We need a first-person-view racing quadcopter for an operator of racing schools and hire tracks. They own the fleet, their pupils crash it all day, and they pay for every repair. They want 1,000 sets a year, each with a battery and a mains charger for European sockets. It flies outdoors over dust and damp grass. It has to race in the 218 mm class, motor to motor across the diagonal, and weigh under 400 g without the battery. They already stock a three-cell 11.1 V, 1.5 Ah pack (76 x 34 x 24 mm, 120 g, XT60 connector and balance lead), so it must fly on that for 0.08 h, just under five minutes. Full throttle should give 21,000 rpm at the propellers, thrust of five times the flying weight, and 100 km/h on the straight.

An arm should take 300 N at the motor without breaking. When one does break, a track hand should have the craft flying again in 15 minutes with hand tools and no soldering iron. The camera must set anywhere from level to at least 40 degrees up. Keep to the common fittings so they can buy spares anywhere: boards on the 30.5 mm M3 pattern, a 28 mm wide camera on M2 side screws, an SMA video antenna, M3 motor mounts on 16 or 19 mm circles, and 5 mm propeller shafts.

I'd like the whole set to cost us about 180 euros to build. We have turning, milling, routing, sheet metal, printing, moulding, coil winding and a board line, plus the usual outside firms for casting, forging, stamping, die cutting, extrusion, heat treatment and plating, and catalogue suppliers for electronics and hardware.

---

**What the brief fixes**

I plan for a craft of 369 g. With the 120 g pack it flies at 489 g, or 4.8 N, so five times the weight is 24 N, or 6 N per rotor. Using 80% of the pack in 0.08 h allows 1.5 x 0.8 / 0.08 = 15 A on average. The hard cases are short: full throttle for seconds, and crashes, for which the brief sets 300 N at a motor.

**How much propeller fits in 218 mm**

Motors on a true X of 218 mm diagonal stand 154 mm apart. Six-inch propellers would leave 154.1 - 152.4 = 1.7 mm between discs. Five-inch ones leave 27 mm, so I take those, with three blades. Their pitch is about 107 mm over the outer part. At 350 turns a second that is 37 m/s, or 134 km/h, which leaves room for slip at 100 km/h.

**A frame that breaks in cheap pieces**

A one-piece frame plate saves screws, but one broken arm then scraps the frame and everything has to come off it. I use four separate arms between two 2 mm centre plates. One arm shape serves all four corners, turned over at alternate ones, so the operator stocks one spare.

Each arm is 4 mm carbon laminate, 14 mm wide. Its narrow part begins 64 mm inboard of the motor axis, so 300 N gives 300 x 64 / (14 x 4² / 6) = 514 MPa against 600 MPa. A 3 mm arm would see 914 MPa. All plates and arms are flat profiles routed from sheet, which needs no mould at this volume.

An arm is held by three screws. To change it, the track hand takes these out, undoes four motor screws, cuts one cable tie and peels off the speed controller. All leads stay soldered.

Moulded TPU guards cover the arm tips and reach slightly beyond the 28 mm motor bells. Flanged metal sleeves carry the motor screws' clamp through the guard floors, so no soft plastic lies in the joint.

**Where the battery goes**

On top, only 55 mm is free between the camera's notch and the antenna's washer, and the pack is 76 mm long. It therefore hangs under the lower plate in a strap, against a 3 mm rubber pad that keeps it off the screw heads. The price is that the craft stands and lands on its pack, and a dented lithium pack can catch fire. The pack therefore sits in a moulded TPU tray, 3 mm thick, which shields its underside and ends. The strap goes round both, and the leads leave through two gaps at the rear. The 10 mm foam feet carry the craft only when the pack is off.

**The cage and the camera's swing**

Plain standoffs would carry a roof for less money, but the camera would need two side plates of its own. Two milled 7075 brackets, 28 mm apart, do both jobs. The 1.5 mm carbon roof slopes up 9 degrees toward the nose. That puts it 14.8 mm above the camera pivot; a level roof at the same centre height would leave 9.6 mm, less than the camera's half height of 12.5 mm.

A peg on each side of the camera runs in a curved slot and stops it at level and at 45 degrees. Two M2 screws clamp it. The camera weighs 13 g, so friction is enough. At full tilt the lens swings up through the notch in the roof.

**Rotor drive: torque, speed and bearings**

A direct-drive outer-rotor motor saves a gearbox. Its stator is 23 x 6 mm. At 2,400 rpm per volt it runs at 26,600 rpm unloaded on 11.1 V, and 21,000 rpm takes 8.75 V, which leaves 2.3 V for losses. A 2,000 rpm/V winding would need 10.5 V and leave 0.6 V.

The torque constant is 0.004 N m/A:

- 20 A at full throttle gives 0.08 N m.
- 15 A gives 0.06 N m, the lasting rating, so full throttle is for seconds only.
- 30 A, the controller's limit, gives 0.12 N m for a spin-up.

Seven pole pairs at 350 turns a second make 2,450 Hz, which calls for 0.2 mm laminations.

Two 4 x 9 x 4 mm ball bearings sit in one aluminium base, 8.5 mm from centre to centre. The estimated 6.5 N of thrust per rotor lifts the shaft against a clip and shim under the lower bearing. Four M3 screws take it into the arm.

We make the motors so that the operator can buy a rotor as a spare. With the motor off the arm and the clip out, the rotor lifts from the stator, and the phase leads stay on. I have not costed this against catalogue motors.

The arm is the soft link. At 3 x 55,000 x 75 / 71.5³ = 34 N/mm, with about 40 g of motor on it, it rings near 145 Hz, or 8,700 rpm. That is close to hover speed, so every rotor must be balanced; the shop lists no machine for it, so one must be bought.

**Controllers and wiring**

One four-way controller board would be tidier, but a single burnt channel scraps it. Four 30 A controllers lie on the arms, mostly under the propeller discs, where the wash cools them. Three phase leads run out along each arm, and an 18 AWG pair runs in to the power board.

The power board and flight controller stack on the 30.5 mm pattern and join through a four-pin header. The XT60 plug stands upright behind the roof, and a fifth screw holds the board's tail against the plugging force. The transmitter and receiver hang under the roof on plugged leads, so the roof lifts 30 mm with them connected and comes off once they are unplugged.

**Made or bought**

- Propellers, guards and the battery tray are injection moulded, which asks for draft and even walls.
- Bases, bells, shafts and flux rings are turned, with the critical seats cut together.
- Laminations are stamped, 120 to a craft.
- Foam and rubber pads are die-cut.
- Speed controllers, power board, flight controller and antenna discs are made on our board line.
- Camera, radio units, antenna stem, bearings, magnets, screws, pack and charger are bought. The 800 mA charger needs about two hours per pack.

**Building it and keeping it flying**

Motors are built first. The arms are laid between the plates on a jig and screwed up. Guards and motors follow, then controllers, boards, the brackets with the camera between them, and the roof. Propellers go on last, after a powered test. A propeller comes off with one M5 lock nut.

**Check against the brief**

- 218 mm diagonal: met.
- Under 400 g: 369 g estimated, of which the battery tray is 24 g; to be confirmed by weighing.
- 21,000 rpm: 11.1 V allows it, for a few seconds at a time; to be tested. Missed near an empty pack, where 9 V gives only 9 x 2,400 = 21,600 rpm unloaded. Missed after those seconds too, at 21,000 x (15 / 20)^(1/2) = 18,200 rpm, once each motor is brought back to 15 A.
- Five times the weight in thrust: 26 N estimated, 5.4 times, for a few seconds; to be tested. Missed near an empty pack, where the speed falls short, and after those seconds, at 19.5 / 4.8 = 4.1 times, once the current is brought back to 52 A. The misses on speed and thrust stay open: the operator must be asked whether seconds on a fresh pack suffice; if not, the motors, their winding and the pack must change.
- 100 km/h: to be tested.
- 0.08 h: holds at a 15 A average; to be tested in flight.
- 300 N at the motor: the arm's narrow part holds at 514 MPa. Across its screw holes, 300 x 71.5 / (18.3 x 4² / 6) = 440 MPa leaves out the peaks at their edges; these must be worked out, and its joint with the plates is to be tested.
- Arm change in 15 minutes without soldering: no soldering is met; the time is to be tested.
- Camera from level to 40 degrees: met, 0 to 45.
- Stocked pack: it fits, but its leads must be about 105 mm long to reach the upright plug in easy bends; to be checked on the operator's stock.
- Mains charger for European sockets: met, with a Europlug cord.
- Common fittings: met, with 30.5 mm M3 boards, a 28 mm camera on M2 screws, an SMA socket, M5 propeller studs and motors on the 16 mm circle. The arm also takes 19 mm, but the guard's holes do not; such motors need another guard.
- Dust and damp grass: to be tested. The windings are open and the bearings have only shields. The two stacked boards are bare and need lacquer.
- 1,000 sets a year: not shown; the shop's hours for 4,000 motors must be worked out.
- 180 euros: not costed, which must be done before release. Flat routed parts, one arm and one guard for all corners, and a bought camera, radio units and charger serve it.

The weak spots are these:

- Full throttle draws about 80 A through a pack and a connector good for 60 A lasting, and 20 A through motors good for 15 A. The flight controller is therefore set to bring the pack's current back to 52 A after a few seconds, a time to be found in heat tests. Motor current and thrust go with the square of rotor speed and the pack's current with its cube, so 15 A a motor means 80 x (15 / 20)^1.5 = 52 A and about 26 x 15 / 20 = 19.5 N.
- The controllers overheat at these currents in still air, and their cooling in the wash is untried. Each is therefore set to cut its current back once its processor reaches 90 °C, which may end a flight early. Heat tests must show that this is low enough.
- The pack takes the landings through its tray, and drop tests must show that 3 mm of TPU keeps it from dents. A thicker tray may use the 31 g still free; the craft would then fly at 520 g, or 5.1 N, with 5.1 times its weight in thrust for those few seconds and 3.8 times after them.
- Blade tips pass about 3 mm from the brackets' front edges. A 300 N knock bends the arm by 300 / 34 = 9 mm and can tip them in, so these edges must be cut back.
- There is no fuse, as is usual on racers, where a blown one would drop the craft, and pulling the battery plug is the only isolation. A crash can short the leads and start a fire, so the craft's instructions must tell track hands to pull the plug after each one. Whether the operator accepts this or wants a fuse has still to be asked. The arming switch stops the rotors before a hand reaches in.

The current limit, the temperature cut-back and the tray each guard against fire. I release the craft only with all three in, and once the heat and drop tests have confirmed them.

design.py (build123d, millimetres) builds the pieces and their assembly, and ends with product, the parts list, where each made piece names the folder of its shop programs. Its other words: bodies: what moves as one, the first standing still; joins: how the copies of a body hold; joints: a tree, each at 0 in the pose drawn; stops: copies that meet at the end of a range; cables: drawn only; order: each copy with the way it comes from, and how far; show: about six seconds of the product at work; beside: lies by the product; yearly: how many are made in a year; spec: the ratings, loads, sizes and flows of such a product; drives: what moves each axis; balances: it walks, flies, swims or balances; tolerances: datums, sizes and fits that matter, by piece. Part 1 of 2:

FILE: design.py
"""FPV racing quadcopter, 218 mm, with its battery and charger. The nose points to -y, the craft's left side to +x."""

import functools
import math

from build123d import *


# ---- Frame. Arms and plates are cut from 3K twill carbon-epoxy sheet (55 GPa, 600 MPa), and from nothing weaker: an arm bears 300 N at its tip and rings at 150 Hz.
motor_radius = 109
arm_angles = {"rear right": 135, "front right": 225, "front left": 315, "rear left": 45}
foot_l, foot_w, foot_h, foot_r, foot_at = 29, 13, 10, 6, 76
arm_t, arm_half, plate_t = 4, 7, 2
pad_half, pad_tip, pad_tip_half, pad_corner, pad_start = 12.3, 12.5, 5.5, 6, -7  # eight-sided motor pad, from the motor's axis
arm_hole_d, motor_pcd, motor_pcd_long = 8.5, 16, 19  # motor mount 16 x 16 and 16 x 19, M3
m3_clear, m25_clear = 3.2, 2.7
stack_pitch = 30.5  # standard 30.5 mm board stack
arm_bolt = (28.8, 19)
bracket_in, bracket_t = 14, 4.5
bracket_bolt = (bracket_in + bracket_t / 2, 29)
stack_bolt = (stack_pitch / 2, stack_pitch / 2)
tail_bolt = (0, 27)  # holds the power board's tail against the push and pull on the battery plug
z_lower, z_arm = foot_h - plate_t, foot_h
z_motor = z_arm + arm_t
z_deck = z_motor + plate_t
arm_root = [(41, arm_half, 6), (36.5, 10.5, 3), (22.5, 10.5, 4), (12, 0, 2), (24.5, -12.5, 4), (35, -12.5, 3), (42, -arm_half, 8)]
plate_side = [(20.5, -7, 8), (34, -19.5, 3.5), (19.5, -33, 3)]
strap_w, strap_t, strap_slot_x = 16, 1, 12
press_nut_d, press_nut_h, press_nut_hole, press_nut_shank = 6.3, 1.5, 4.2, 0.9  # M3, in the upper plate
grip_t = 3  # the pad reaches to the battery's edges between the screw heads, and keeps it off them
grip_end = [(10.5, 19, 2), (19, 19, 1.5), (19, 26, 1.5), (13, 26, 1.5), (13, 31, 1.5), (3.5, 31, 1.5), (3.5, 23.5, 3)]
guard_wall, guard_floor, guard_h, guard_play, guard_draft, guard_round = 2, 1.5, 5.7, 0.15, 1, 0.9
guard_tongue = [(-4, 11, 0), (-11, 8.5, 3)]  # the floor runs on under the arm, round the inner screws
limiter_d, limiter_flange_d, limiter_flange_t, limiter_tight = 5, 7, 1, 0.1  # carries a motor screw's clamp through the guard's floor
tape_l, tape_w, tape_t, tape_r = 25, 11, 1, 1.5

# ---- Cage
slope, z_roof = 9, 45.6  # the top plate's underside passes this height at the centre
top_t, top_half = 1.5, 18.7
top_screws = (-43.5, -21.5, 22)
top_side = [(6.3, -34.3, 3.5), (11.2, -49.5, 2), (15.5, -49.5, 3), (top_half, -46, 3), (top_half, -16.3, 1.5), (17.2, -14.5, 1.5), (17.2, 3, 1.5),
            (top_half, 5.5, 1.5), (top_half, 23.5, 3), (9.5, 31.5, 4)]
top_slot_short = [(6.3, -30, 1.1), (11.2, -31.7, 1.1), (9.8, -20.3, 1.1), (6.3, -20.3, 1.1)]
top_slot_long = [(7.5, -8.3, 1.5), (12.7, -8.3, 1.5), (12.7, 14, 1.5), (7.5, 14, 1.5)]
sma_y, sma_hole_d, sma_hole_flat, aerial_x, aerial_hole_d = 26, 6.5, 6, 7, 2.5  # SMA bulkhead, 1/4-36, in its D-shaped hole
bracket_web, bracket_bar = 2, 5.3
foot_tap, top_tap = (6.5, 5.3), (5, 4.2)  # depths of hole and thread; the top ones end clear of the window's corners
pivot_y, pivot_z, pivot_d = -33, 36, 2.2
peg_r, peg_d, peg_angle, peg_play = 6.5, 2.4, 50, 0.2  # the camera's peg, below its line of sight
tilt, tilt_most = 33, 45
bracket_pocket = [(-38.5, 49.3, 1.6), (-25, 47.2, 1.6), (-27.8, 21.5, 1.6), (-34, 21.5, 1.6), (-44.5, 40.5, 1.6)]
bracket_eye = [(-40.3, 42.8, 1.1), (-35, 39, 1.1), (-29, 44.8, 1.1), (-37.3, 46.5, 1.1)]

# ---- Motor 2306, 12 teeth and 14 magnets; heights from the arm's top face. All inside the bell
# The warm magnets drive the flux ring to 1.5 T, the teeth to 1.75 T and the yoke to 1.35 T; 22 uWb a tooth and seven turns in delta give 2400 rpm/V
bell_d, ring_bore, ring_z0, ring_z1, rim_z = 28, 25.6, 6, 14.3, 15.5
spokes, spoke_w, spoke_z0, spoke_z1, spoke_bevel, window_r0, window_r1, window_fillet = 7, 1.6, 14.1, 16, 0.7, 5.7, 12.3, 0.8
spigot_z, spigot_bore, hub_z0, hub_z1, hub_d = 11.7, 24.8, spoke_z0, 17.3, 11
ring_seat_d, ring_step_z, ring_lead_in = 26.4, spigot_z - 0.2, 0.2  # the ring's counterbore for the bell's spigot
stator_d, stator_bore, stator_z, teeth, sheets, sheet_t = 23, 11, 6.3, 12, 30, 0.2  # thin sheets, for 2,450 Hz
stack_h = sheets * sheet_t
yoke_r, tooth_w, shoe_r, slot_mouth = 7, 2.2, 10.7, 1.4
notch_d, notch_angle = 1, 180 / teeth  # in the bore, under a tooth: the key of the stacking and winding mandrels lies in it
epoxy_t, epoxy_r = 0.2, 6.4
magnets, magnet_w, magnet_z, magnet_h, magnet_play, air_gap, bond_gap = 14, 4.2, stator_z, stack_h, 0.1, 0.2, 0.04
magnet_top = magnet_z + magnet_h  # the magnets stand against the bell here, between the teeth of its spigot
base_d, base_t, shoulder_d, tube_z, land_d, scallop_d, scallop_at = 22, 3.5, 12.4, 12.5, 7.6, 8, 12
bearing_d, bearing_bore, bearing_w, bearing_tight = 9, 4, 4, 0.007  # 684ZZ with 0.005 to 0.01 of radial play (MC3), in a K6 seat; retaining compound keeps it from creeping
journal_d, step_d, step_h, collar_d, seat_d, seat_tight, stud_d = 3.99, 5.4, 0.4, 6.8, 5.5, 0.02, 5  # slides in the bearings; M5 propeller stud
# The bell's seat has a straight knurl, drawn plain, that holds the shaft against the lock nut's drag; the ground land above it enters first and centres the bell.
knurl_z, knurl_pitch = 15.5, 0.5  # from the collar up to here
end_play, shim_t, clip_t, groove_d, groove_w = 0.05, 0.2, 0.6, 3.2, 0.65  # DIN 6799 3.2, on its groove's lower flank; the shim is picked from 0.1 to 0.3 to set the end play
clip_z = -end_play - shim_t - clip_t
shaft_z0, shaft_z1, thread_z, shaft_hole_d, shaft_hole_depth = -2, 31, 22.5, 2.5, 10

# ---- Propeller 5 inch, three bull-nose blades
prop_r, blades, prop_hub_d, prop_hub_h, prop_bore = 63.5, 3, 13.6, 7, 5.05
core_d, core_at, core_depth = 2.2, 4.7, 5  # pockets under the blades' roots
nose_land, tail_land, tip_round = 0.2, 0.6, 4.5  # a round nose with a land for the parting; the trailing edge is the thinnest that the shop's mould fills
# Radius, leading edge (across, high), trailing edge (across, high), thickness. The pitch is 4.2 inch from 40 mm outward; inside that the blade keeps within the hub's height.
blade_rows = [(2, 5.1, 4.2, -5.1, 1.6, 5.2), (6, 5.6, 5.0, -5.6, 1.3, 4.6), (10, 6.3, 5.9, -6.3, 0.7, 3.4), (15, 6.8, 6.5, -7.1, 0.3, 2.4), (22, 7.4, 6.8, -8.2, 0.2, 1.9),
              (30, 7.7, 6.9, -8.8, 0.2, 1.7), (39, 7.7, 6.8, -8.5, 0.3, 1.5), (48, 7.3, 6.5, -7.5, 1.1, 1.4), (56, 6.4, 6.0, -6.1, 2.2, 1.35), (64.5, 4.7, 5.4, -4.0, 3.2, 1.3)]
prop_hand = {"rear right": -1, "front right": 1, "front left": -1, "rear left": 1}  # 1: anticlockwise from above
prop_angle = {"rear right": 77, "front right": 44, "front left": 16, "rear left": 107}
bell_angle = {"rear right": 42, "front right": 21, "front left": 32, "rear left": 8}
nut_h, nut_flange_d, nut_af, nut_thread = 7.2, 11.6, 8, 5  # DIN 6926 M5

# ---- Boards; pads as (x, y) on each
esc_l, esc_w, esc_t, esc_corner, esc_at = 27, 13, 1.2, 1, 57.5
sleeve_t, sleeve_from, sleeve_to, esc_under, esc_over = 0.25, -18.5, 14.5, 1.2, 2.3
z_esc = z_motor + tape_t + sleeve_t + esc_under
esc_plus, esc_minus = (-11.4, 3.9), (-11.4, -3.9)
esc_signal = [(-12, 0.8), (-12, -0.8)]
esc_phases = [(11.5, 3.9), (11.5, 0), (11.5, -3.9)]
tie_w, tie_t, tie_at = 2.6, 0.9, 54
phase_d, supply_d, signal_d, thin_d = 1.7, 2.2, 1.2, 0.9
loom_from, loom_to, loom_t = 83, 94, 0.4
board_size, board_t, board_corner = 36, 1.6, 2.75
plain_nut_h, board_washer_t, post_h, post_stud = 2.4, 1, 6, 6
z_power = z_deck + press_nut_h + board_washer_t
z_flight = z_power + board_t + post_h
plug_at, plug_pitch, plug_pin_d, plug_hole_d = (0, 37), 7.2, 4.3, 4.5  # XT60; the battery's socket passes behind the top plate and the antenna
plug_w, plug_t, plug_h = 15.6, 8.2, 16
cap_at, cap_d, cap_h, cap_pitch, cap_hole_d = (-13.2, 36.2), 8, 16, 3.5, 0.8
power_tail = [(13, 18, 1.5), (13, 31, 1.5), (9, 31, 1.5), (9, 42, 3), (-17.5, 42, 3), (-17.5, 32.2, 1), (-13, 32.2, 1.5), (-13, 18, 1.5)]
power_pads = [(15.2, -8.7), (15.2, -2.9), (15.2, 2.9), (15.2, 8.7)]  # plus, minus, plus, minus; turned half round for the right side
link_at, link_pitch, link_pins, link_pin_d, link_hole_d, header_h, link_reach = (1, -15.8), 2, 4, 0.6, 0.8, 1.5, 3.5  # pin header and socket between the boards
link_pads = [(link_at[0] + link_pitch * (k - (link_pins - 1) / 2), link_at[1]) for k in range(link_pins)]  # 5 V, ground, battery, current
motor_pads = {"front left": [(9.8, -15.8), (7.8, -15.8)], "rear left": [(9.8, 15.8), (7.8, 15.8)],
              "front right": [(-15.8, -9.8), (-15.8, -7.8)], "rear right": [(-15.8, 9.8), (-15.8, 7.8)]}
camera_pads = [(-9, -15.8), (-7, -15.8), (-5, -15.8)]
receiver_pads = [(15.8, -9.5), (15.8, -7.5), (15.8, -5.5)]
video_pads = [(-9, 15.8), (-7, 15.8), (-5, 15.8)]
wire_hole_d, power_hole_d = 1, 2
relief_h = 3  # sleeve on the camera's leads, which bend with the tilt

# ---- Camera, 28 mm class with an M12 x 0.5 lens; z is its line of sight, from the pivot
case_size, case_back, case_front, case_wall, cover_t = 25, -6, 5.5, 1.2, 1.2
nose_d, nose_z, lock_d, lock_h, lens_d, lens_z0, lens_z1, lens_thread, glass_d = 16.5, 10.5, 15.5, 2.5, 14.5, 15, 21, 12, 9.5
sensor_z, sensor_t, cover_pitch, cover_screw_d, cover_screw_l = -3.5, 1, 17, 1.6, 8

# ---- Radio units, taped under the top plate one behind the other, each with its own face in the open air
vtx_w, vtx_l, vtx_t, vtx_board_t, vtx_can_l, vtx_y, roof_tie_y = 20, 25, 5, 1.2, 15.5, 6.5, 4.5
rx_w, rx_l, rx_t, rx_y = 20, 11, 2, -14.2
sh_w, sh_l, sh_h, sh_pitch, sh_tongue, sh_out = 5.4, 4.3, 2.9, 1, (4, 3, 1.8), 2  # JST SH, 3 pins: the socket, the plug's tongue in it, and what stands out
vtx_mouth = Pos(-6.5, vtx_l / 2, -vtx_board_t - sh_h / 2)
rx_mouth = Pos(rx_w / 2 - sh_l, 0, -rx_t - sh_h / 2) * Rot(0, 0, 90)
ufl_at, ufl_d, ufl_h, ufl_cap_d, ufl_cap_h, ufl_tail = (-7, -10.2, -vtx_board_t), 2, 1.2, 3, 2.4, 3.5  # U.FL aerial socket and its plug

# ---- Pagoda antenna
sma_d, sma_flat, sma_af, sma_top, sma_axis_z, washer_t, sma_nut_h = 6.35, 5.85, 8, 11.5, -8, 0.6, 1.8
coupling_z0, coupling_z1 = 6, 14.5
coax_d, pin_d, stem_rise, stem_bend_r, stem_bend, stem_turn = 3.6, 0.9, 4, 32, 22, 13  # the stem turns freely until its nut is tight
boot_d, stem_d, stem_sleeve = 5.2, 4.6, 15
disc_d, small_disc_d, disc_t, disc_z, solder_h = 22.3, 11.8, 1, (19, 31.5, 36), 0.9

# ---- Battery, charger and cord, lying beside the craft
cell_l, cell_w, cell_t, cells, wrap_t, tab_room, pack_guard_t, pack_tape_t = 68, 33, 7.4, 3, 0.3, 7, 0.5, 0.1
tray_room, tray_wall, tray_h, tray_side = (77, 35), 3, 25, 11  # for the 76 x 34 x 24 pack, which lands on it; drawn empty
battery_lead_d, socket_sleeve_d, socket_sleeve_l = 3.5, 4.3, 8
charger_l, charger_w, charger_h, charger_seam = 80, 54, 32, 14
vents, vent_pitch, charger_face = 11, 6.3, (37, 66, 2.5)
xh_pitch, xh_h, xh_depth, xh_sockets = 2.5, 5.8, 7, {3: -7, 4: 9}  # JST XH: pins, and place across the charger
xh_body, xh_flange, xh_rib, xh_slot = 10.7, 12.3, 0.9, 1.1  # JST XHP-4; its two ribs run in slots in the socket's upper wall
inlet_pitch, inlet_pin_d, inlet_depth = 8.6, 2.36, 15  # IEC 60320 C8
mains_h, mains_pitch, mains_pin_d, mains_sleeve, mains_pin_l = 13.7, 18.4, 4, 10, 19  # Europlug CEE 7/16


def sin(a):
    return math.sin(math.radians(a))


def cos(a):
    return math.cos(math.radians(a))


def polar(r, a):
    return r * cos(a), r * sin(a)


def mirrored(side):
    """The whole outline, from its corners on the +x side."""
    return [*side, *[(-x, y, r) for x, y, r in reversed(side)]]


def four(point):
    return [(point[0] * i, point[1] * j) for i, j in ((-1, 1), (-1, -1), (1, -1), (1, 1))]


def pair(at, pitch):
    return [(at[0] + side * pitch / 2, at[1]) for side in (-1, 1)]


def outline(corners, plane=Plane.XY):
    """A sketch through corners (x, y) or (x, y, radius)."""
    with BuildSketch(plane) as sketch:
        Polygon(*[c[:2] for c in corners], align=None)
        for x, y, r in (c for c in corners if len(c) > 2 and c[2]):
            fillet(sketch.vertices().sort_by_distance((x, y, 0))[0], r)
    return sketch.sketch


def turned(profile):
    """The half section (radius, z) of a round piece."""
    return outline(profile, Plane.XZ)


def hexagon(af, z=0, bore=0):
    with BuildSketch(Plane.XY.offset(z)) as sketch:
        RegularPolygon(af / 2, 6, major_radius=False)
        if bore:
            Circle(bore / 2, mode=Mode.SUBTRACT)
    return sketch.sketch


def flatted(d, across):
    """A circle with a flat on its -y side."""
    with BuildSketch() as sketch:
        Circle(d / 2)
        with Locations((0, d / 2 - across)):
            Rectangle(d, d, align=(Align.CENTER, Align.MAX), mode=Mode.SUBTRACT)
    return sketch.sketch


UP = (Align.CENTER, Align.CENTER, Align.MIN)
DOWN = (Align.CENTER, Align.CENTER, Align.MAX)
stack_screws = [*four(stack_bolt), tail_bolt]
roof = Pos(0, 0, z_roof) * Rot(-slope, 0, 0)


# ======== Frame
def on_arm(point):
    """A hole of the centre plates, as it lies along and across an arm."""
    return (point[0] + point[1]) * cos(45), (point[0] - point[1]) * cos(45)


def motor_pad(grow=0.0):
    """The corners of the arm's tip on its +y side, from the motor's axis."""
    slant = grow * math.tan(math.radians(22.5))
    return [(pad_tip + grow, pad_tip_half + slant, 1.5 + grow), (pad_corner + slant, pad_half + grow, 1.5 + grow)]


def make_arm():
    tip = [(motor_radius + x, y, r) for x, y, r in [*motor_pad(), (pad_start, pad_half, 1.5), (-15.5, arm_half, 14)]]
    with BuildPart() as arm:
        extrude(outline([*tip, *arm_root, *[(x, -y, r) for x, y, r in reversed(tip)]]), arm_t / 2, both=True)
        with BuildSketch():
            with Locations((motor_radius, 0)):
                Circle(arm_hole_d / 2)
                with PolarLocations((motor_pcd + motor_pcd_long) / 4, 4, 45):
                    SlotCenterToCenter((motor_pcd_long - motor_pcd) / 2, m3_clear)
            with Locations(on_arm(arm_bolt), on_arm(stack_bolt)):
                Circle(m3_clear / 2)
            with Locations(on_arm(bracket_bolt)):
                Circle(m25_clear / 2)
        extrude(amount=arm_t, both=True, mode=Mode.SUBTRACT)
    return arm.part


def plate_holes(stack_d):
    with BuildSketch() as holes:
        for places, d in ((four(arm_bolt), m3_clear), (stack_screws, stack_d), (four(bracket_bolt), m25_clear)):
            with Locations(*places):
                Circle(d / 2)
    return holes.sketch


def make_upper_plate():
    front = [(11, -39, 3), (19.5, -35, 3), *reversed(plate_side[:-1])]
    rear = [(x, -y, r) for x, y, r in plate_side] + [(9, 32, 4)]
    with BuildPart() as plate:
        extrude(outline(mirrored(front + rear)), plate_t)
        extrude(plate_holes(press_nut_hole), plate_t, mode=Mode.SUBTRACT)
        with BuildSketch():
            RectangleRounded(14, 14, 3)  # lightening window
        extrude(amount=plate_t, mode=Mode.SUBTRACT)
    return plate.part


def make_lower_plate():
    front = [(9, -31, 4), *reversed(plate_side)]
    with BuildPart() as plate:
        extrude(outline(mirrored(front + [(x, -y, r) for x, y, r in reversed(front)])), plate_t)
        extrude(plate_holes(m3_clear), plate_t, mode=Mode.SUBTRACT)
        with BuildSketch():
            with GridLocations(2 * strap_slot_x, 0, 2, 1):
                SlotCenterToCenter(strap_w, 2.5, rotation=90)
        extrude(amount=plate_t, mode=Mode.SUBTRACT)
    return plate.part


def make_top_plate():
    with BuildPart() as plate:
        extrude(outline(mirrored(top_side)), top_t)
        for slot in (top_slot_short, top_slot_long):
            for side in (1, -1):
                extrude(outline([(side * x, y, r) for x, y, r in slot]), top_t, mode=Mode.SUBTRACT)
        with BuildSketch():
            with Locations(*[(side * bracket_bolt[0], y) for side in (1, -1) for y in top_screws]):
                Circle(m25_clear / 2)
            with Locations(*pair((0, sma_y), 2 * aerial_x)):
                Circle(aerial_hole_d / 2)
        extrude(amount=top_t, mode=Mode.SUBTRACT)
        with BuildSketch(Plane.XY.shift_origin((0, sma_y, 0))) as hole:
            add(flatted(sma_hole_d, sma_hole_flat))
            fillet(hole.edges().filter_by(GeomType.LINE).vertices(), 1.1)
        extrude(amount=top_t, mode=Mode.SUBTRACT)
    return plate.part


def under_roof(y, down=0.0, r=0.0):
    return y, z_roof - y * math.tan(math.radians(slope)) - down, r


def bracket_taps():
    """Mouth, direction, depth and depth of thread of each M2.5 hole."""
    x = bracket_t / 2
    top = [((x, y * cos(slope), z_roof - y * sin(slope)), (0, -sin(slope), -cos(slope)), *top_tap) for y in top_screws]
    return top + [((x, side * bracket_bolt[1], z_deck), (0, 0, 1), *foot_tap) for side in (-1, 1)]


def make_left_bracket():
    """x = 0 is the inner face; y and z are the craft's."""
    shape = [under_roof(-47.7, 0, 1), (-49.3, 44, 1.5), (-34.8, z_deck, 0.5), (-25.8, z_deck, 0.5), (-25.8, 27, 12), under_roof(-21, bracket_bar, 2.6),
             under_roof(19.8, bracket_bar, 2.6), (21.8, 23, 6), (24.5, z_deck, 0.5), (31.5, z_deck, 0.5), (31.5, 22.5, 2), (27, 27.5, 4), (26.3, 38.5, 2), under_roof(24.3, 0, 1)]
    with BuildPart() as bracket:
        extrude(outline(shape, Plane.YZ), bracket_t)
        extrude(outline(bracket_pocket, Plane.YZ.offset(bracket_web)), bracket_t, mode=Mode.SUBTRACT)
        extrude(outline(bracket_eye, Plane.YZ), bracket_t, mode=Mode.SUBTRACT)
        with BuildSketch(Plane.YZ):
            with Locations((pivot_y, pivot_z)):
                Circle(pivot_d / 2)
            short = math.degrees(peg_play / peg_r)
            SlotArc(Edge.make_circle(peg_r, Plane((pivot_y, pivot_z, 0)), 180 + peg_angle - tilt_most + short, 180 + peg_angle - short), peg_d + 2 * peg_play)
        extrude(amount=bracket_t, mode=Mode.SUBTRACT)
        for mouth, way, depth, _ in bracket_taps():
            with Locations(Plane(mouth, z_dir=way)):
                Cylinder(2.5 / 2, depth, align=UP, mode=Mode.SUBTRACT)
    return bracket.part


def make_right_bracket():
    with BuildPart() as bracket:
        add(mirror(make_left_bracket(), Plane.YZ, mode=Mode.PRIVATE))
    return bracket.part


def guard_outline(grow, start, z, end_r=0.0):
    side = [*motor_pad(grow), (start, pad_half + grow, end_r)]
    return outline([*side, *[(x, -y, r) for x, y, r in reversed(side)]], Plane.XY.offset(z))


def guard_room(start=pad_start - 9, high=guard_h):
    """The seat of the arm's tip."""
    with BuildPart() as room:
        loft([guard_outline(guard_play, start, guard_floor), guard_outline(guard_play + high * sin(guard_draft), start, guard_floor + high)])
    return room.part


def make_guard():
    lean = guard_h * sin(guard_draft)
    with BuildPart() as guard:
        loft([guard_outline(guard_wall, pad_start - 0.5, 0, 1.4), guard_outline(guard_wall + lean, pad_start - 0.5 - lean, guard_h, 1.4)])
        fillet(guard.edges().group_by(Axis.Z)[0] + guard.edges().group_by(Axis.Z)[-1], guard_round)
        add(guard_room(), mode=Mode.SUBTRACT)
        extrude(outline([*guard_tongue, *[(x, -y, r) for x, y, r in reversed(guard_tongue)]]), guard_floor)
        with BuildSketch():
            Circle(arm_hole_d / 2)
            with PolarLocations(motor_pcd / 2, 4, 45):
                Circle((limiter_d - limiter_tight) / 2)
        extrude(amount=guard_floor, mode=Mode.SUBTRACT)
    return guard.part


def make_limiter():
    """Its end bears on the arm at z = 0, its flange keeps the guard."""
    r, under = limiter_d / 2, -guard_floor - limiter_flange_t
    with BuildPart() as limiter:
        revolve(turned([(m3_clear / 2, 0), (r, 0), (r, -guard_floor), (limiter_flange_d / 2, -guard_floor), (limiter_flange_d / 2, under), (m3_clear / 2, under)]), Axis.Z)
    return limiter.part


def slab(length, width, t, r):
    with BuildPart() as pad:
        with BuildSketch():
            RectangleRounded(length, width, r)
        extrude(amount=t)
    return pad.part


def make_foot():
    return slab(foot_l, foot_w, foot_h, foot_r)


def make_foam_tape():
    return slab(tape_l, tape_w, tape_t, tape_r)


def grip_outline():
    return mirrored([*[(x, -y, r) for x, y, r in reversed(grip_end)], *grip_end])


def make_grip_pad():
    with BuildPart() as pad:
        extrude(outline(grip_outline()), grip_t)
    return pad.part


def make_strap():
    """Hook-and-loop strap, closed empty: over the lower plate, down through its slots, with the tail doubled back."""
    def path(grow):
        side = [(17 + grow, 3 - grow, 1 + grow), (17 + grow, z_lower - strap_t + grow, 1 + grow), (strap_slot_x - 0.5 + grow, z_lower - strap_t + grow, 0), (strap_slot_x - 0.5 + grow, z_arm + grow, 0.2 + grow)]
        return outline(mirrored(side), Plane.XZ)
    with BuildPart() as strap:
        extrude(path(strap_t), strap_w / 2, both=True)
        extrude(path(0), strap_w / 2, both=True, mode=Mode.SUBTRACT)
        with Locations((0, 0, 3 - strap_t)):
            Box(30, strap_w, strap_t, align=DOWN)
    return strap.part


# ======== Motor
def base_profile():
    r, tube = (bearing_d - bearing_tight) / 2, stator_bore / 2 - bond_gap / 2
    return [(r + 0.3, 0), (base_d / 2 - 0.3, 0), (base_d / 2, 0.3), (base_d / 2, base_t - 0.3), (base_d / 2 - 0.3, base_t), (shoulder_d / 2, base_t), (shoulder_d / 2, stator_z),
            (tube, stator_z), (tube, tube_z - 0.3), (tube - 0.3, tube_z), (r + 0.3, tube_z), (r, tube_z - 0.3), (r, tube_z - bearing_w), (land_d / 2, tube_z - bearing_w),
            (land_d / 2, bearing_w), (r, bearing_w), (r, 0.3)]


def make_motor_base():
    with BuildPart() as base:
        revolve(turned(base_profile()), Axis.Z)
        with BuildSketch():
            with PolarLocations(scallop_at, 4):
                Circle(scallop_d / 2)
            with PolarLocations(motor_pcd / 2, 4, 45):
                Circle(3 / 2)
        extrude(amount=base_t, mode=Mode.SUBTRACT)
    return base.part


def stator_slot(coat=0.0):
    """One slot, about +x, open past the teeth; coat narrows it all round."""
    half, side_of_tooth, mouth = 180 / teeth, tooth_w / 2 + coat, slot_mouth / 2 - coat
    flank = [(r * cos(half) + side_of_tooth * sin(half), r * sin(half) - side_of_tooth * cos(half), 0.25) for r in (yoke_r + coat, shoe_r - 0.2 - coat)]
    side = [*flank, (shoe_r + 0.1 - coat, mouth, 0.2), (stator_d / 2 + 0.4, mouth, 0.2)]
    return [*side, *[(x, -y, r) for x, y, r in reversed(side)]]


def stator_section(bore, coat=0.0):
    slot = outline(stator_slot(coat))
    with BuildSketch() as star:
        Circle(stator_d / 2)
        Circle(bore / 2, mode=Mode.SUBTRACT)
        with PolarLocations(0, teeth):
            add(slot, mode=Mode.SUBTRACT)
    return star.sketch


def make_lamination():
    with BuildPart() as sheet:
        extrude(stator_section(stator_bore), sheet_t)
        with Locations(polar(stator_bore / 2, notch_angle)):
            Hole(notch_d / 2)
    return sheet.part


def make_stator_coat():
    """Epoxy, fused on the slots and end faces of the bonded stack; the bore and the teeth's tips stay free. z = 0 is the stack's middle."""
    with BuildPart() as coat:
        extrude(stator_section(2 * epoxy_r, epoxy_t), stack_h / 2 + epoxy_t, both=True)
        extrude(stator_section(stator_bore), stack_h / 2, both=True, mode=Mode.SUBTRACT)
    return coat.part


def make_winding():
    """Twelve coils of enamelled wire on the coated teeth, and the ring of their cross-overs; z = 0 is the stack's middle."""
    wide, high = tooth_w + 2 * epoxy_t, stack_h + 2 * epoxy_t
    with BuildPart() as coil:
        for k, thick in enumerate((0.6, 0.8, 1, 1.1)):
            with BuildSketch(Plane.YZ.offset(yoke_r + 0.45 + 0.7 * k)):
                RectangleRounded(wide + 2 * thick, high + 2 * thick, thick + 0.3)
            extrude(amount=0.55)
        with BuildSketch(Plane.YZ.offset(yoke_r + 0.45)):
            RectangleRounded(wide + 0.9, high + 0.9, 0.75)
        extrude(amount=2.6)
        with Locations((stator_d / 3, 0, 0)):
            Box(stator_d / 2, wide, high, mode=Mode.SUBTRACT)
    with BuildPart() as winding:
        with PolarLocations(0, teeth, 180 / teeth):
            add(coil.part)
        revolve(turned([(7.4, -stack_h / 2 - 0.4), (8.6, -stack_h / 2 - 0.4), (8.6, -stack_h / 2 - 1.6), (7.4, -stack_h / 2 - 1.6)]), Axis.Z)
    return winding.part


def bell_profile():
    spigot, r = ring_seat_d / 2 - bond_gap / 2, seat_d / 2
    return [(r + 0.3, hub_z0), (spigot_bore / 2, spoke_z0), (spigot_bore / 2, spigot_z), (spigot - 0.3, spigot_z), (spigot, spigot_z + 0.3), (spigot, ring_z1),
            (bell_d / 2, ring_z1), (bell_d / 2, spoke_z1 - spoke_bevel), (bell_d / 2 - spoke_bevel, spoke_z1), (window_r1, spoke_z1),
            (hub_d / 2, hub_z1 - 0.7), (hub_d / 2, hub_z1), (r, hub_z1), (r, hub_z0 + 0.3)]


def between_spokes(r0, r1):
    with BuildSketch() as sector:
        Circle(r1)
        Circle(r0, mode=Mode.SUBTRACT)
        apex = spoke_w / 2 / sin(180 / spokes)
        Polygon((apex, 0), *[(apex + x, y) for x, y in (polar(bell_d, -180 / spokes), polar(bell_d, 180 / spokes))], align=None, mode=Mode.INTERSECT)
    return sector.sketch


def bell_window():
    with BuildSketch() as window:
        add(between_spokes(window_r0, window_r1))
        fillet(window.vertices(), window_fillet)
    return window.sketch


def rim_relief():
    """The rim lies lower than the spokes, which run out over it."""
    return between_spokes(window_r1 - 2.5, bell_d / 2 + 1.6)


def make_bell():
    with BuildPart() as bell:
        revolve(turned(bell_profile()), Axis.Z)
        for shape, z in ((bell_window(), 0), (rim_relief(), rim_z)):
            with BuildSketch(Plane.XY.offset(z)):
                with PolarLocations(0, spokes, 180 / spokes):
                    add(shape)
            extrude(amount=hub_z1, mode=Mode.SUBTRACT)
        with BuildSketch(Plane.XY.offset(spigot_z)):
            with PolarLocations(spigot_bore / 2, magnets):
                Rectangle(4, magnet_w + magnet_play)  # the magnets' seats
        extrude(amount=magnet_top - spigot_z, mode=Mode.SUBTRACT)
    return bell.part


def ring_inside():
    """From the bell down: lead-in, the spigot's seat, a 45 degree step, and the thick wall behind the magnets."""
    seat, bore = ring_seat_d / 2, ring_bore / 2
    return [(seat + ring_lead_in, ring_z1), (seat, ring_z1 - ring_lead_in), (seat, ring_step_z + seat - bore), (bore, ring_step_z), (bore, ring_z0)]


def make_flux_ring():
    with BuildPart() as ring:
        revolve(turned([*ring_inside(), (bell_d / 2, ring_z0), (bell_d / 2, ring_z1)]), Axis.Z)
    return ring.part


def make_magnet():
    r0, r1 = stator_d / 2 + air_gap, ring_bore / 2 - bond_gap / 2
    with BuildPart() as magnet:
        with BuildSketch():
            Circle(r1)
            Circle(r0, mode=Mode.SUBTRACT)
            Rectangle(bell_d, magnet_w, align=(Align.MIN, Align.CENTER), mode=Mode.INTERSECT)
        extrude(amount=magnet_h)
    return magnet.part


def shaft_profile():
    j, seat, top = journal_d / 2, (seat_d + seat_tight) / 2, clip_z + groove_w
    return [(0, shaft_z0), (j - 0.3, shaft_z0), (j, shaft_z0 + 0.3), (j, top - groove_w), (groove_d / 2, top - groove_w), (groove_d / 2, top), (j, top), (j, tube_z), (step_d / 2, tube_z),
            (step_d / 2, tube_z + step_h), (collar_d / 2, tube_z + step_h), (collar_d / 2, hub_z0), (seat, hub_z0), (seat, hub_z1 - 0.6), (stud_d / 2, hub_z1 - 0.2), (stud_d / 2, shaft_z1 - 0.5),
            (stud_d / 2 - 0.5, shaft_z1), (shaft_hole_d / 2, shaft_z1), (shaft_hole_d / 2, shaft_z1 - shaft_hole_depth), (0, shaft_z1 - shaft_hole_depth - 0.75)]


def make_shaft():
    with BuildPart() as shaft:
        revolve(turned(shaft_profile()), Axis.Z)
    return shaft.part


def ring(outside, bore, high):
    with BuildPart() as part:
        Cylinder(outside / 2, high, align=UP)
        Cylinder(bore / 2, high, align=UP, mode=Mode.SUBTRACT)
    return part.part


def make_clip():
    with BuildPart() as clip:
        add(ring(7, groove_d, clip_t))
        extrude(outline([(0, -1.35), (1.2, -1.35), (4, -2.3), (4, 2.3), (1.2, 1.35), (0, 1.35)]), clip_t, mode=Mode.SUBTRACT)
    return clip.part


# ======== Propeller
def camber(row, s):
    """The middle of the clockwise blade's section at s, from 0 (leading edge) to 1 (trailing edge)."""
    r, y0, z0, y1, z1, t = row
    return Vector(r, -(y0 + (y1 - y0) * s), z0 + (z1 - z0) * s + 0.2 * (y0 - y1) * s * (1 - s))


def blade_section(row):
    steps = (0, 0.015, 0.06, 0.16, 0.33, 0.55, 0.78, 1)
    fullness = (0, 0.36, 0.68, 0.92, 1, 0.92, 0.64, 0)
    lands, along = [nose_land + (tail_land - nose_land) * s for s in steps], [s ** 0.6 for s in steps]
    back, face = ([camber(row, s) + Vector(0, 0, side * (land + (row[5] - land) * f) / 2) for s, f, land in zip(steps, fullness, lands)] for side in (1, -1))
    return Face(Wire([Edge.make_spline(back, parameters=along), Edge.make_line(back[-1], face[-1]), Edge.make_spline(face, parameters=along), Edge.make_line(face[0], back[0])]))


@functools.cache
def make_propeller_cw():
    with BuildPart() as blade:
        loft([blade_section(row) for row in blade_rows])
        tip = [(0, 12), (prop_r + 1.2, 12), (prop_r - 1.9, -4.4, tip_round), (prop_r - 14, -9), (0, -12)]
        extrude(outline(tip), 2 * prop_hub_h, both=True, mode=Mode.INTERSECT)
    with BuildPart() as prop:
        Cylinder(prop_hub_d / 2, prop_hub_h, align=UP)
        fillet(prop.edges().group_by(Axis.Z)[-1], 0.4)
        with PolarLocations(0, blades):
            add(blade.part)
        Cylinder(prop_bore / 2, prop_hub_h, align=UP, mode=Mode.SUBTRACT)
        with PolarLocations(core_at, blades):
            Cone(core_d / 2, core_d / 2 - 0.1, core_depth, align=UP, mode=Mode.SUBTRACT)
    return prop.part


def make_propeller_ccw():
    clockwise = make_propeller_cw()
    with BuildPart() as prop:
        add(mirror(clockwise, Plane.XZ, mode=Mode.PRIVATE))
    return prop.part


def make_prop_nut():
    with BuildPart() as nut:
        extrude(hexagon(nut_af), nut_thread)
        revolve(turned([(0, 0), (nut_flange_d / 2, 0), (nut_flange_d / 2, 0.9), (3.9, 1.9), (3.9, nut_h, 0.6), (3.2, nut_h), (0, nut_h)]), Axis.Z)
        Cylinder(stud_d / 2, nut_h, align=UP, mode=Mode.SUBTRACT)
        with Locations((0, 0, nut_thread)):
            Cylinder(3.2, nut_h, align=UP, mode=Mode.SUBTRACT)
    return nut.part


# ======== Boards
def make_esc_board():
    with BuildPart() as board:
        add(slab(esc_l, esc_w, esc_t, esc_corner))
        with Locations(esc_plus, esc_minus, *esc_phases):
            Hole(power_hole_d / 2)
    return board.part


def sleeve_section(grow, x):
    w = esc_w / 2 + grow
    side = [(w - 0.8, -esc_under - grow, 0.3 + grow), (w, -grow / 3), (w, esc_t + grow / 4), (w - 0.6, esc_t + esc_over + grow, 0.4 + grow)]
    return outline([*side, *[(-c[0], *c[1:]) for c in reversed(side)]], Plane.YZ.offset(x))


def make_esc_sleeve():
    with BuildPart() as sleeve:
        extrude(sleeve_section(sleeve_t, sleeve_from), sleeve_to - sleeve_from)
        extrude(sleeve_section(0, sleeve_from), sleeve_to - sleeve_from, mode=Mode.SUBTRACT)
    return sleeve.part


def cable_tie(half, z0, z1, head_z):
    """A band about the x axis, with its head on the +y side."""
    with BuildPart() as tie:
        with BuildSketch(Plane.YZ):
            with Locations((0, (z0 + z1) / 2)):
                RectangleRounded(2 * (half + tie_t), z1 - z0 + 2 * tie_t, 1.6)
                Rectangle(2 * half, z1 - z0, mode=Mode.SUBTRACT)
        extrude(amount=tie_w / 2, both=True)
        with Locations((0, half + 1.9, head_z)):
            Box(4.8, 3.2, 4.2)
            with Locations((0, 1.5, 0)):
                Box(tie_w, 1, tie_t)
    return tie.part


def make_arm_tie():
    return cable_tie(arm_half, z_arm, z_esc + esc_t + esc_over + sleeve_t, z_motor + 1)


def make_roof_tie():
    return cable_tie(vtx_w / 2, -tape_t - vtx_t, top_t, -tape_t - vtx_t / 2)


def make_loom_sleeve():
    with BuildPart() as sleeve:
        with BuildSketch(Plane.YZ):
            with Locations((0, phase_d / 2 + 0.1 + loom_t)):
                RectangleRounded(3 * phase_d + 0.6 + 2 * loom_t, phase_d + 0.2 + 2 * loom_t, 1)
                RectangleRounded(3 * phase_d + 0.6, phase_d + 0.2, 0.6, mode=Mode.SUBTRACT)
        extrude(amount=loom_to - loom_from)
    return sleeve.part


def make_camera_lead_sleeve():
    spread = camera_pads[-1][0] - camera_pads[0][0]
    with BuildPart() as sleeve:
        with BuildSketch():
            SlotCenterToCenter(spread, thin_d + 2 * loom_t)
            SlotCenterToCenter(spread, thin_d, mode=Mode.SUBTRACT)
        extrude(amount=relief_h)
    return sleeve.part


def power_outline():
    h = board_size / 2
    return [(-h, -h, board_corner), (h, -h, board_corner), (h, h, board_corner), *power_tail, (-h, h, board_corner)]


def make_power_board():
    with BuildPart() as board:
        extrude(outline(power_outline()), board_t)
        leads = [(side * x, side * y) for side in (1, -1) for x, y in power_pads]
        for holes, d in ((stack_screws, m3_clear), (leads, power_hole_d), (pair(plug_at, plug_pitch), plug_hole_d), (pair(cap_at, cap_pitch), cap_hole_d), (link_pads, link_hole_d)):
            with Locations(*holes):
                Hole(d / 2)
    return board.part


def make_flight_board():
    wires = [*camera_pads, *receiver_pads, *video_pads, *[p for pads in motor_pads.values() for p in pads]]
    with BuildPart() as board:
        add(slab(board_size, board_size, board_t, board_corner))
        for holes, d in ((four(stack_bolt), m3_clear), (wires, wire_hole_d), (link_pads, link_hole_d)):
            with Locations(*holes):
                Hole(d / 2)
    return board.part


def make_link_header():
    with BuildPart() as header:
        Box(link_pins * link_pitch, link_pitch, header_h, align=UP)
        with GridLocations(link_pitch, 0, link_pins, 1):
            Cylinder(link_pin_d / 2, header_h + link_reach, align=UP)
            Cylinder(link_pin_d / 2, board_t + 0.6, align=DOWN)
    return header.part


def make_link_socket():
    """Its mouth, at z = 0, looks down."""
    high = post_h - header_h
    with BuildPart() as socket:
        Box(link_pins * link_pitch + 0.4, link_pitch + 0.4, high, align=UP)
        with GridLocations(link_pitch, 0, link_pins, 1):
            Cylinder(link_pin_d / 2, high + board_t + 0.6, align=UP)
            Cylinder(link_pin_d / 2, link_reach + 0.5, align=UP, mode=Mode.SUBTRACT)
    return socket.part


def xt60_section(inset, z):
    w, t = plug_w / 2 - inset, plug_t / 2 - inset
    return outline([(w, -t, 0.4), (w, t, 0.4), (2.6 - w, t, 0.4), (-w, t - 2.6, 0.4), (-w, 2.6 - t, 0.4), (2.6 - w, -t, 0.4)], Plane.XY.offset(z))


def make_battery_plug():
    with BuildPart() as plug:
        extrude(xt60_section(0, 0), plug_h)
        extrude(xt60_section(0.7, plug_h - 8), 8, mode=Mode.SUBTRACT)
        with GridLocations(plug_pitch, 0, 2, 1):
            Cylinder(plug_pin_d / 2, plug_h - 8, align=UP, mode=Mode.SUBTRACT)
    return plug.part


def make_plug_pin():
    r = plug_pin_d / 2
    with BuildPart() as pin:
        revolve(turned([(0, -2.5), (r, -2.5), (r, plug_h - 8), (1.75, plug_h - 8), (1.75, plug_h - 1, 0.6), (0.8, plug_h - 1), (0.8, plug_h - 6), (0, plug_h - 6)]), Axis.Z)
    return pin.part


def make_capacitor():
    r = cap_d / 2
    with BuildPart() as can:
        revolve(turned([(0, 0), (r, 0, 0.4), (r, 1.6), (r - 0.4, 2.2), (r, 2.8), (r, cap_h, 0.8), (0, cap_h)]), Axis.Z)
        with GridLocations(cap_pitch, 0, 2, 1):
            Cylinder(0.3, 2.6, align=DOWN)
    return can.part


def make_post():
    with BuildPart() as post:
        extrude(hexagon(5.5), post_h)
        Cylinder(3 / 2, post_h + post_stud, align=UP)
        Cylinder(3 / 2, post_h - 1.2, align=UP, mode=Mode.SUBTRACT)
    return post.part


# ======== Camera
def make_camera_case():
    with BuildPart() as case:
        with BuildSketch(Plane.XY.offset(case_back)):
            RectangleRounded(case_size, case_size, 4)
        extrude(amount=case_front - case_back)
        fillet(case.edges().group_by(Axis.Z)[-1], 2.5)
        with BuildSketch(Plane.XY.offset(case_back)):
            RectangleRounded(case_size - 2 * case_wall, case_size - 2 * case_wall, 3)
        extrude(amount=sensor_z + sensor_t - case_back, mode=Mode.SUBTRACT)
        with GridLocations(cover_pitch, cover_pitch, 2, 2):
            Cylinder(cover_screw_d / 2, 5, mode=Mode.SUBTRACT)
        revolve(turned([(0, case_front), (nose_d / 2 + 1.2, case_front), (nose_d / 2, nose_z), (0, nose_z)]), Axis.Z)
        peg = (-peg_r * sin(peg_angle), peg_r * cos(peg_angle))
        with BuildSketch(Plane.YZ):
            SlotCenterPoint((peg[0] / 2, peg[1] / 2), peg, 4.4)
        extrude(amount=bracket_in, both=True)
        with BuildSketch(Plane.YZ):
            with Locations(peg):
                Circle(peg_d / 2)
        extrude(amount=bracket_in + bracket_web - 0.3, both=True)
        Cylinder(lens_thread / 2, 2 * nose_z, mode=Mode.SUBTRACT)
        with Locations(Plane.YZ.offset(bracket_in), Plane.ZY.offset(bracket_in)):
            Cylinder(2 / 2, 5, align=DOWN, mode=Mode.SUBTRACT)
    return case.part


def make_camera_cover():
    with BuildPart() as cover:
        add(slab(case_size, case_size, cover_t, 4))
        with Locations((0, 7, 0)):
            Box(7, 3, 1.5, align=DOWN)  # three-pin socket
        with GridLocations(cover_pitch, cover_pitch, 2, 2):
            Cylinder(1.7, cover_t + sensor_z - case_back, align=UP)
            Hole(cover_screw_d / 2 + 0.1)
    return cover.part


def make_camera_board():
    with BuildPart() as board:
        add(slab(case_size - 2 * case_wall, case_size - 2 * case_wall, sensor_t, 3))
        with Locations((0, 0, sensor_t)):
            Box(8, 8, 1.2, align=UP)  # image sensor
        with GridLocations(cover_pitch, cover_pitch, 2, 2):
            Hole(cover_screw_d / 2 + 0.1)
    return board.part


def make_lens():
    r, g = lens_d / 2, glass_d / 2
    with BuildPart() as lens:
        revolve(turned([(3, 2), (lens_thread / 2, 2), (lens_thread / 2, lens_z0), (r, lens_z0), (r, lens_z1 - 0.4), (r - 0.4, lens_z1), (g + 0.3, lens_z1), (g, lens_z1 - 0.8), (g, lens_z1 - 3), (3, lens_z1 - 3)]), Axis.Z)
    return lens.part


def make_lens_glass():
    with BuildPart() as glass:
        with BuildSketch(Plane.XZ):
            with BuildLine():
                Polyline((0, lens_z1 - 0.4), (0, lens_z1 - 3), (glass_d / 2, lens_z1 - 3), (glass_d / 2, lens_z1 - 1.4))
                TangentArc((0, lens_z1 - 0.4), (glass_d / 2, lens_z1 - 1.4), tangent=(1, 0))
            make_face()
        revolve(axis=Axis.Z)
    return glass.part


def make_lock_ring():
    with BuildPart() as lock:
        add(ring(lock_d, lens_thread, lock_h))
        with PolarLocations(lock_d / 2 + 0.3, 18):
            Cylinder(0.7, lock_h, align=UP, mode=Mode.SUBTRACT)
    return lock.part


# ======== Radio
def sh_socket():
    """Its mouth, at the origin, looks toward +y."""
    inward = (Align.CENTER, Align.MAX, Align.CENTER)
    with BuildPart() as socket:
        Box(sh_w, sh_l, sh_h, align=inward)
        Box(*sh_tongue, align=inward, mode=Mode.SUBTRACT)
    return socket.part


def make_lead_plug():
    with BuildPart() as plug:
        Box(*sh_tongue, align=(Align.CENTER, Align.MAX, Align.CENTER))
        Box(sh_w - 0.4, sh_out, sh_h - 0.3, align=(Align.CENTER, Align.MIN, Align.CENTER))
    return plug.part


def make_transmitter():
    socket = sh_socket()
    with BuildPart() as unit:
        Box(vtx_w, vtx_l, vtx_board_t, align=DOWN)
        Box(vtx_w, vtx_can_l, vtx_t, align=DOWN)  # screening can
        with Locations(vtx_mouth):
            add(socket)
        with Locations(ufl_at):
            Cylinder(ufl_d / 2, ufl_h, align=DOWN)
    return unit.part


def make_receiver():
    socket = sh_socket()
    with BuildPart() as unit:
        with BuildSketch():
            RectangleRounded(rx_w, rx_l, 1)
        extrude(amount=-rx_t)
        with Locations(rx_mouth):
            add(socket)
    return unit.part


def make_pigtail_plug():
    """Its cable leaves toward +x."""
    with BuildPart() as plug:
        Cylinder(ufl_cap_d / 2, ufl_cap_h, align=DOWN)
        with Locations((0, 0, -ufl_cap_h + 0.8)):
            Box(ufl_tail, 1.8, 1.6, align=(Align.MIN, Align.CENTER, Align.CENTER))
        Cylinder(ufl_d / 2, ufl_h, align=DOWN, mode=Mode.SUBTRACT)
    return plug.part


def make_sma_socket():
    with BuildPart() as socket:
        extrude(hexagon(sma_af), -2)
        extrude(flatted(sma_d, sma_flat), sma_top)
        Box(6, 6, 2.5 - sma_axis_z, align=DOWN)
        with Locations(Plane.XZ.shift_origin((0, 0, sma_axis_z))):
            Cylinder(1.5, 6, align=UP)
        with Locations((0, 0, sma_top)):
            Cylinder(2.3, 2, align=DOWN, mode=Mode.SUBTRACT)
    return socket.part


def hex_nut(af, bore, high):
    with BuildPart() as nut:
        extrude(hexagon(af, 0, bore), high)
        bevel = af * 0.06
        revolve(turned([(0, 0), (af / 2, 0), (af * 0.6, bevel), (af * 0.6, high - bevel), (af / 2, high), (0, high)]), Axis.Z, mode=Mode.INTERSECT)
    return nut.part


def make_sma_plug():
    high = coupling_z1 - coupling_z0
    with BuildPart() as plug:
        add(hex_nut(sma_af, coax_d, high - 1))
        add(ring(7, coax_d, high))
        Cylinder(sma_d / 2, sma_top - coupling_z0, align=UP, mode=Mode.SUBTRACT)
    return plug.part


stem_head = Pos(0, stem_bend_r * (1 - cos(stem_bend)), stem_rise + stem_bend_r * sin(stem_bend)) * Rot(-stem_bend, 0, 0)  # where the bend ends


def stem(d, below, beyond):
    """A rod along the antenna's stem, from below the plug's top to beyond the bend."""
    with BuildPart() as rod:
        with BuildLine(Plane.YZ):
            foot = Line((0, -below), (0, stem_rise))
            bend = JernArc((0, stem_rise), (0, 1), stem_bend_r, -stem_bend)
            PolarLine((stem_head.position.Y, stem_head.position.Z), beyond, 90 - stem_bend)
        with BuildSketch(Plane.XY.offset(-below)):
            Circle(d / 2)
        sweep()
    return rod.part


def make_antenna_stem():
    with BuildPart() as coax:
        add(stem(coax_d, coupling_z1 - sma_top, disc_z[1] + disc_t))
        with Locations(stem_head):
            Cylinder(pin_d / 2, disc_z[2] + disc_t + solder_h, align=UP)
    return coax.part


def make_stem_sleeve():
    with BuildPart() as sleeve:
        add(stem(stem_d, 0, stem_sleeve))
        add(stem(boot_d, 0, 0.5))
        with Locations((0, 0, stem_rise - 0.8)):
            Torus(boot_d / 2 + 0.5, 0.9, mode=Mode.SUBTRACT)  # the waist behind the plug's ferrule
        add(stem(coax_d, 1, stem_sleeve + 1), mode=Mode.SUBTRACT)
    return sleeve.part

def solder_fillet(bore):
    r = bore / 2
    with BuildPart() as solder:
        revolve(turned([(r, 0), (r + solder_h, 0), (r + solder_h, 0.15), (r + 0.15, solder_h), (r, solder_h)]), Axis.Z)
    return solder.part


disc_holes = (coax_d + 0.1, coax_d + 0.1, pin_d + 0.1)


def make_small_disc():
    return ring(small_disc_d, disc_holes[0], disc_t)


def make_lower_disc():
    return ring(disc_d, disc_holes[1], disc_t)


def make_upper_disc():
    return ring(disc_d, disc_holes[2], disc_t)


# ======== Battery and charger
pack_h = cells * cell_t


def make_cell():
    with BuildPart() as cell:
        Box(cell_l, cell_w, cell_t, align=UP)
        fillet(cell.edges(), 1.2)
    return cell.part


def make_pack_cover():
    """The black guard sheet, round both faces and both ends of the cells, and over the tabs and their board."""
    x, t = -cell_l / 2, pack_guard_t
    with BuildPart() as cover:
        extrude(outline([(t - x, -t, t), (t - x, pack_h + t, t), (x - 2, pack_h + t, 3), (x - tab_room, pack_h - 5, 3), (x - tab_room, -t, 2)], Plane.XZ), cell_w / 2, both=True)
        Box(cell_l, cell_w, pack_h, align=UP, mode=Mode.SUBTRACT)
        with Locations((x - 2, 0, pack_h / 2 - 1)):
            Box(4, cell_w, pack_h - 5, mode=Mode.SUBTRACT)
    return cover.part


def make_pack_tape():
    """Closes a side of the tabs' room."""
    x = -cell_l / 2
    with BuildPart() as tape:
        extrude(outline([(x + 11, 0), (x + 8, pack_h), (x - 2, pack_h), (x - 5.5, pack_h - 5), (x - 5.5, 0)], Plane.XZ), pack_tape_t / 2, both=True)
    return tape.part


def make_tab_board():
    with BuildPart() as board:
        Box(1.2, cell_w - 2, pack_h - 5)
        with GridLocations(0, 14, 1, 2):
            with Locations(*[(2, 0, (k - 1) * (cell_t - 1)) for k in range(cells)]):
                Box(2.8, 9, 0.4)  # the cells' tabs
    return board.part


def make_pack_wrap():
    """Shrunk over the pack, and drawn in round its closed end."""
    wide, high, end = cell_w + 2 * pack_tape_t, pack_h + 2 * pack_guard_t, cell_l / 2 + pack_guard_t
    with BuildPart() as wrap:
        with BuildSketch(Plane.YZ.offset(-cell_l / 2)):
            RectangleRounded(wide + 2 * wrap_t, high + 2 * wrap_t, wrap_t)
        extrude(amount=cell_l / 2 + end + wrap_t)
        Box(2 * end, wide, high, mode=Mode.SUBTRACT)
        with BuildSketch(Plane.YZ.offset(end)):
            Ellipse(10, 5)
        extrude(amount=wrap_t, mode=Mode.SUBTRACT)
    return wrap.part


def tray_outline(grow, z):
    x, y = tray_room
    return outline([(*p, 1.5 + grow) for p in four((x / 2 + grow, y / 2 + grow))], Plane.XY.offset(z))


def make_battery_tray():
    """High at the pack's ends, low at its sides; the leads leave by two gaps in the -x end."""
    lean = tray_h * sin(guard_draft)
    with BuildPart() as tray:
        loft([tray_outline(tray_wall, 0), tray_outline(tray_wall + lean, tray_h)])
        fillet(tray.edges().group_by(Axis.Z)[0], guard_round)
        loft([tray_outline(0, tray_wall), tray_outline(lean, tray_wall + tray_h)], mode=Mode.SUBTRACT)
        extrude(outline(mirrored([(30, tray_h + 1, 0), (22, tray_side, 4)]), Plane.XZ), tray_room[1], both=True, mode=Mode.SUBTRACT)
        gap = [(8.5, tray_wall + 2, 2), (16.5, tray_wall + 2, 2), (17, tray_h + 1, 0), (8, tray_h + 1, 0)]
        for side in (1, -1):
            extrude(outline([(side * y, z, r) for y, z, r in gap], Plane.YZ.offset(-(tray_room[0] + tray_wall) / 2)), tray_wall, both=True, mode=Mode.SUBTRACT)
    return tray.part


def make_battery_socket():
    with BuildPart() as socket:
        extrude(xt60_section(0, 0), 8.2)
        extrude(xt60_section(0.75, 8.2), 7.6)
        with Locations((0, 0, plug_h)):
            with GridLocations(plug_pitch, 0, 2, 1):
                Cylinder(1.75, 9, align=DOWN, mode=Mode.SUBTRACT)
        with Locations(*[(0, side * plug_t / 2, 4) for side in (1, -1)]):
            Box(8, 0.8, 5, mode=Mode.SUBTRACT)
        with Locations((0, 0.75 - plug_t / 2, 9.5)):
            Box(1.6, 1.4, 7, align=UP, mode=Mode.SUBTRACT)  # groove in the nose
        with GridLocations(plug_pitch, 0, 2, 1):
            Cylinder(2.9, 1.5, align=UP, mode=Mode.SUBTRACT)  # wells round the solder cups
            Cylinder(socket_sleeve_d / 2, 1.5, align=UP)
    return socket.part


def make_balance_plug():
    with BuildPart() as plug:
        Box(xh_body, 4, 7.5, align=UP)
        Box(xh_flange, 4, 1, align=UP)
        with GridLocations(7.5, 0, 2, 1):
            with Locations((0, 2.3, 0)):
                Box(xh_rib, 0.6, 7, align=UP)
        with Locations((0, 0, 7.5)):
            with GridLocations(2.5, 0, 4, 1):
                Box(1, 1, 4, align=DOWN, mode=Mode.SUBTRACT)
    return plug.part


lamp_places = [(x, -23) for x in (-12, 0, 12)]
inlet = Pos(0, charger_l / 2, charger_seam) * Rot(90, 0, 0)  # z points into the case


def xh_place(pins):
    return Pos(xh_sockets[pins], -charger_l / 2, charger_seam - xh_h / 2 + 1) * Rot(-90, 0, 0)


def make_charger():
    half = charger_w / 2
    with BuildPart() as case:
        add(slab(charger_w, charger_l, charger_h, 3))
        fillet(case.edges().group_by(Axis.Z)[0], 1.5)
        extrude(outline(mirrored([(half + 1, -1, 0), (half + 1, charger_h - 4.2, 0), (half - 6, charger_h, 0)]), Plane.XZ), charger_l, both=True, mode=Mode.INTERSECT)
        with BuildSketch(Plane.XY.offset(charger_seam)):
            Rectangle(charger_w + 2, charger_l + 2)
            RectangleRounded(charger_w - 1, charger_l - 1, 2.5, mode=Mode.SUBTRACT)
        extrude(amount=0.5, mode=Mode.SUBTRACT)
        with Locations((0, 2, charger_h)):
            with GridLocations(charger_w, vent_pitch, 2, vents):
                Box(9, 2.2, charger_h - charger_seam - 3, align=DOWN, mode=Mode.SUBTRACT)
        with BuildSketch(Plane.XY.offset(charger_h)):
            with Locations((0, 2)):
                RectangleRounded(*charger_face)
        extrude(amount=-0.6, mode=Mode.SUBTRACT)
        for pins in xh_sockets:
            with Locations(xh_place(pins)):
                Box(xh_pitch * (pins + 1), xh_h, xh_depth, align=UP, mode=Mode.SUBTRACT)
        with BuildSketch(Plane(inlet)):
            Rectangle(24, 15)  # seam round the inlet
            Rectangle(23, 14, mode=Mode.SUBTRACT)
        extrude(amount=0.8, mode=Mode.SUBTRACT)
        with BuildSketch(Plane(inlet)):
            with GridLocations(inlet_pitch, 0, 2, 1):
                Circle(4.5)
        extrude(amount=inlet_depth, mode=Mode.SUBTRACT)
        with GridLocations(charger_w - 12, charger_l - 12, 2, 2):
            Cylinder(2.5, 6, align=UP, mode=Mode.SUBTRACT)
        Box(28, 38, 0.3, align=UP, mode=Mode.SUBTRACT)  # field for the rating label
    return case.part


def make_xh_socket(pins):
    with BuildPart() as socket:
        Box(xh_pitch * (pins + 1), xh_h, xh_depth, align=UP)
        Box(xh_pitch * (pins + 1) - 1.4, xh_h - 1.4, xh_depth - 1.5, align=UP, mode=Mode.SUBTRACT)
        with Locations(*pair((0, -xh_h / 2), xh_pitch * (pins - 1))):
            Box(xh_slot, xh_h / 2, xh_depth - 1.5, align=UP, mode=Mode.SUBTRACT)
        with Locations((0, 0, xh_depth)):
            with GridLocations(xh_pitch, 0, pins, 1):
                Box(0.64, 0.64, xh_depth - 1, align=DOWN)
    return socket.part


def round_pin(d, length):
    with BuildPart() as pin:
        revolve(turned([(0, 0), (d / 2, 0), (d / 2, length, d / 3), (0, length)]), Axis.Z)
    return pin.part


def make_charger_face():
    with BuildPart() as face:
        with BuildSketch():
            with Locations((0, 2)):
                RectangleRounded(*charger_face)
            with Locations(*lamp_places):
                Circle(3.2, mode=Mode.SUBTRACT)
        extrude(amount=0.4)
    return face.part


def make_charger_lamp():
    with BuildPart() as lamp:
        revolve(turned([(0, 0), (3.2, 0), (3.2, 1), (2.2, 1), (2.2, 2.8, 1.6), (0, 2.8)]), Axis.Z)
    return lamp.part


def make_mains_plug():
    """Lying flat; its pins point to +x."""
    with BuildPart() as plug:
        side = [(0, 17.6), (-18, 17.6, 2), (-25, 6, 4), (-34, 3.5, 1)]
        extrude(outline([*side, *[(c[0], -c[1], *c[2:]) for c in reversed(side)]]), mains_h)
        extrude(outline([(17.6, mains_h / 2), (11.5, mains_h), (-11.5, mains_h), (-17.6, mains_h / 2), (-11.5, 0), (11.5, 0)], Plane.YZ), -34, mode=Mode.INTERSECT)
        with Locations((-17, 0, 0), (-17, 0, mains_h)):
            with GridLocations(2, 0, 5, 1):
                Box(0.8, 16, 1, mode=Mode.SUBTRACT)  # grip
        with Locations((-30, 0, 0), (-30, 0, mains_h)):
            Box(1.4, 14, 5, mode=Mode.SUBTRACT)  # notches of the cord's guard
        with Locations(Plane.YZ):
            with Locations(*pair((0, mains_h / 2), mains_pitch)):
                Cylinder(mains_pin_d / 2, mains_sleeve, align=UP)
    return plug.part


def make_cord_socket():
    """IEC 60320 C7, lying flat; its mouth points to +x."""
    with BuildPart() as socket:
        with Locations((-22, 0, 0)):
            Box(14, 18, 10, align=UP)
        fillet(socket.edges(), 2)
        with Locations(Plane.YZ.offset(-16)):
            with Locations(*pair((0, 5), inlet_pitch)):
                Cylinder(4.1, 16, align=UP)
        with Locations(Plane.YZ):
            with Locations(*pair((0, 5), inlet_pitch)):
                Cylinder(1.3, 10, align=DOWN, mode=Mode.SUBTRACT)
        with Locations(Plane.YZ.offset(-28)):
            with Locations((0, 5)):
                Cone(2.6, 3.8, 9, align=DOWN)
        with Locations((-30.5, 0, 0), (-34.5, 0, 0), (-32.5, 0, 10), (-28, 0, 10)):
            Box(1, 20, 5.6, mode=Mode.SUBTRACT)  # notches of the cord's guard
    return socket.part


# ======== Standard screws
def screw(d, length, head_d, head_h, key):
    with BuildPart() as part:
        revolve(turned([(0, -length), (0.38 * d, -length), (d / 2, 0.12 * d - length), (d / 2, 0), (head_d / 2, 0), (head_d / 2, 0.15 * head_h), (0.42 * head_d, 0.55 * head_h),
                        (0.32 * head_d, 0.83 * head_h), (0.21 * head_d, head_h), (0, head_h)]), Axis.Z)
        extrude(hexagon(key, head_h), -0.65 * head_h, mode=Mode.SUBTRACT)
    return part.part


def button_screw(d, length):
    return screw(d, length, *{2.5: (4.7, 1.4, 1.5), 3: (5.7, 1.65, 2)}[d])


def pan_screw(d, length):
    with BuildPart() as part:
        revolve(turned([(0, -length), (0.38 * d, -length), (d / 2, 0.12 * d - length), (d / 2, 0), (d, 0), (d, 0.36 * d), (0.6 * d, 0.8 * d), (0, 0.8 * d)]), Axis.Z)
        with Locations((0, 0, 0.8 * d)):
            for turn in (0, 90):
                Box(d, d / 4, 0.45 * d, rotation=(0, 0, turn), align=DOWN, mode=Mode.SUBTRACT)
    return part.part


def make_lock_nut():
    with BuildPart() as nut:
        add(hex_nut(5.5, 3, 2.4))
        revolve(turned([(1.5, 2.4), (2.6, 2.4), (2.6, 3.4), (2.2, 4), (1.5, 4)]), Axis.Z)
    return nut.part


def make_press_nut():
    with BuildPart() as nut:
        revolve(turned([(1.5, -press_nut_shank), (press_nut_hole / 2, -press_nut_shank), (press_nut_hole / 2, 0), (press_nut_d / 2, 0), (press_nut_d / 2, press_nut_h), (1.5, press_nut_h)]), Axis.Z)
    return nut.part
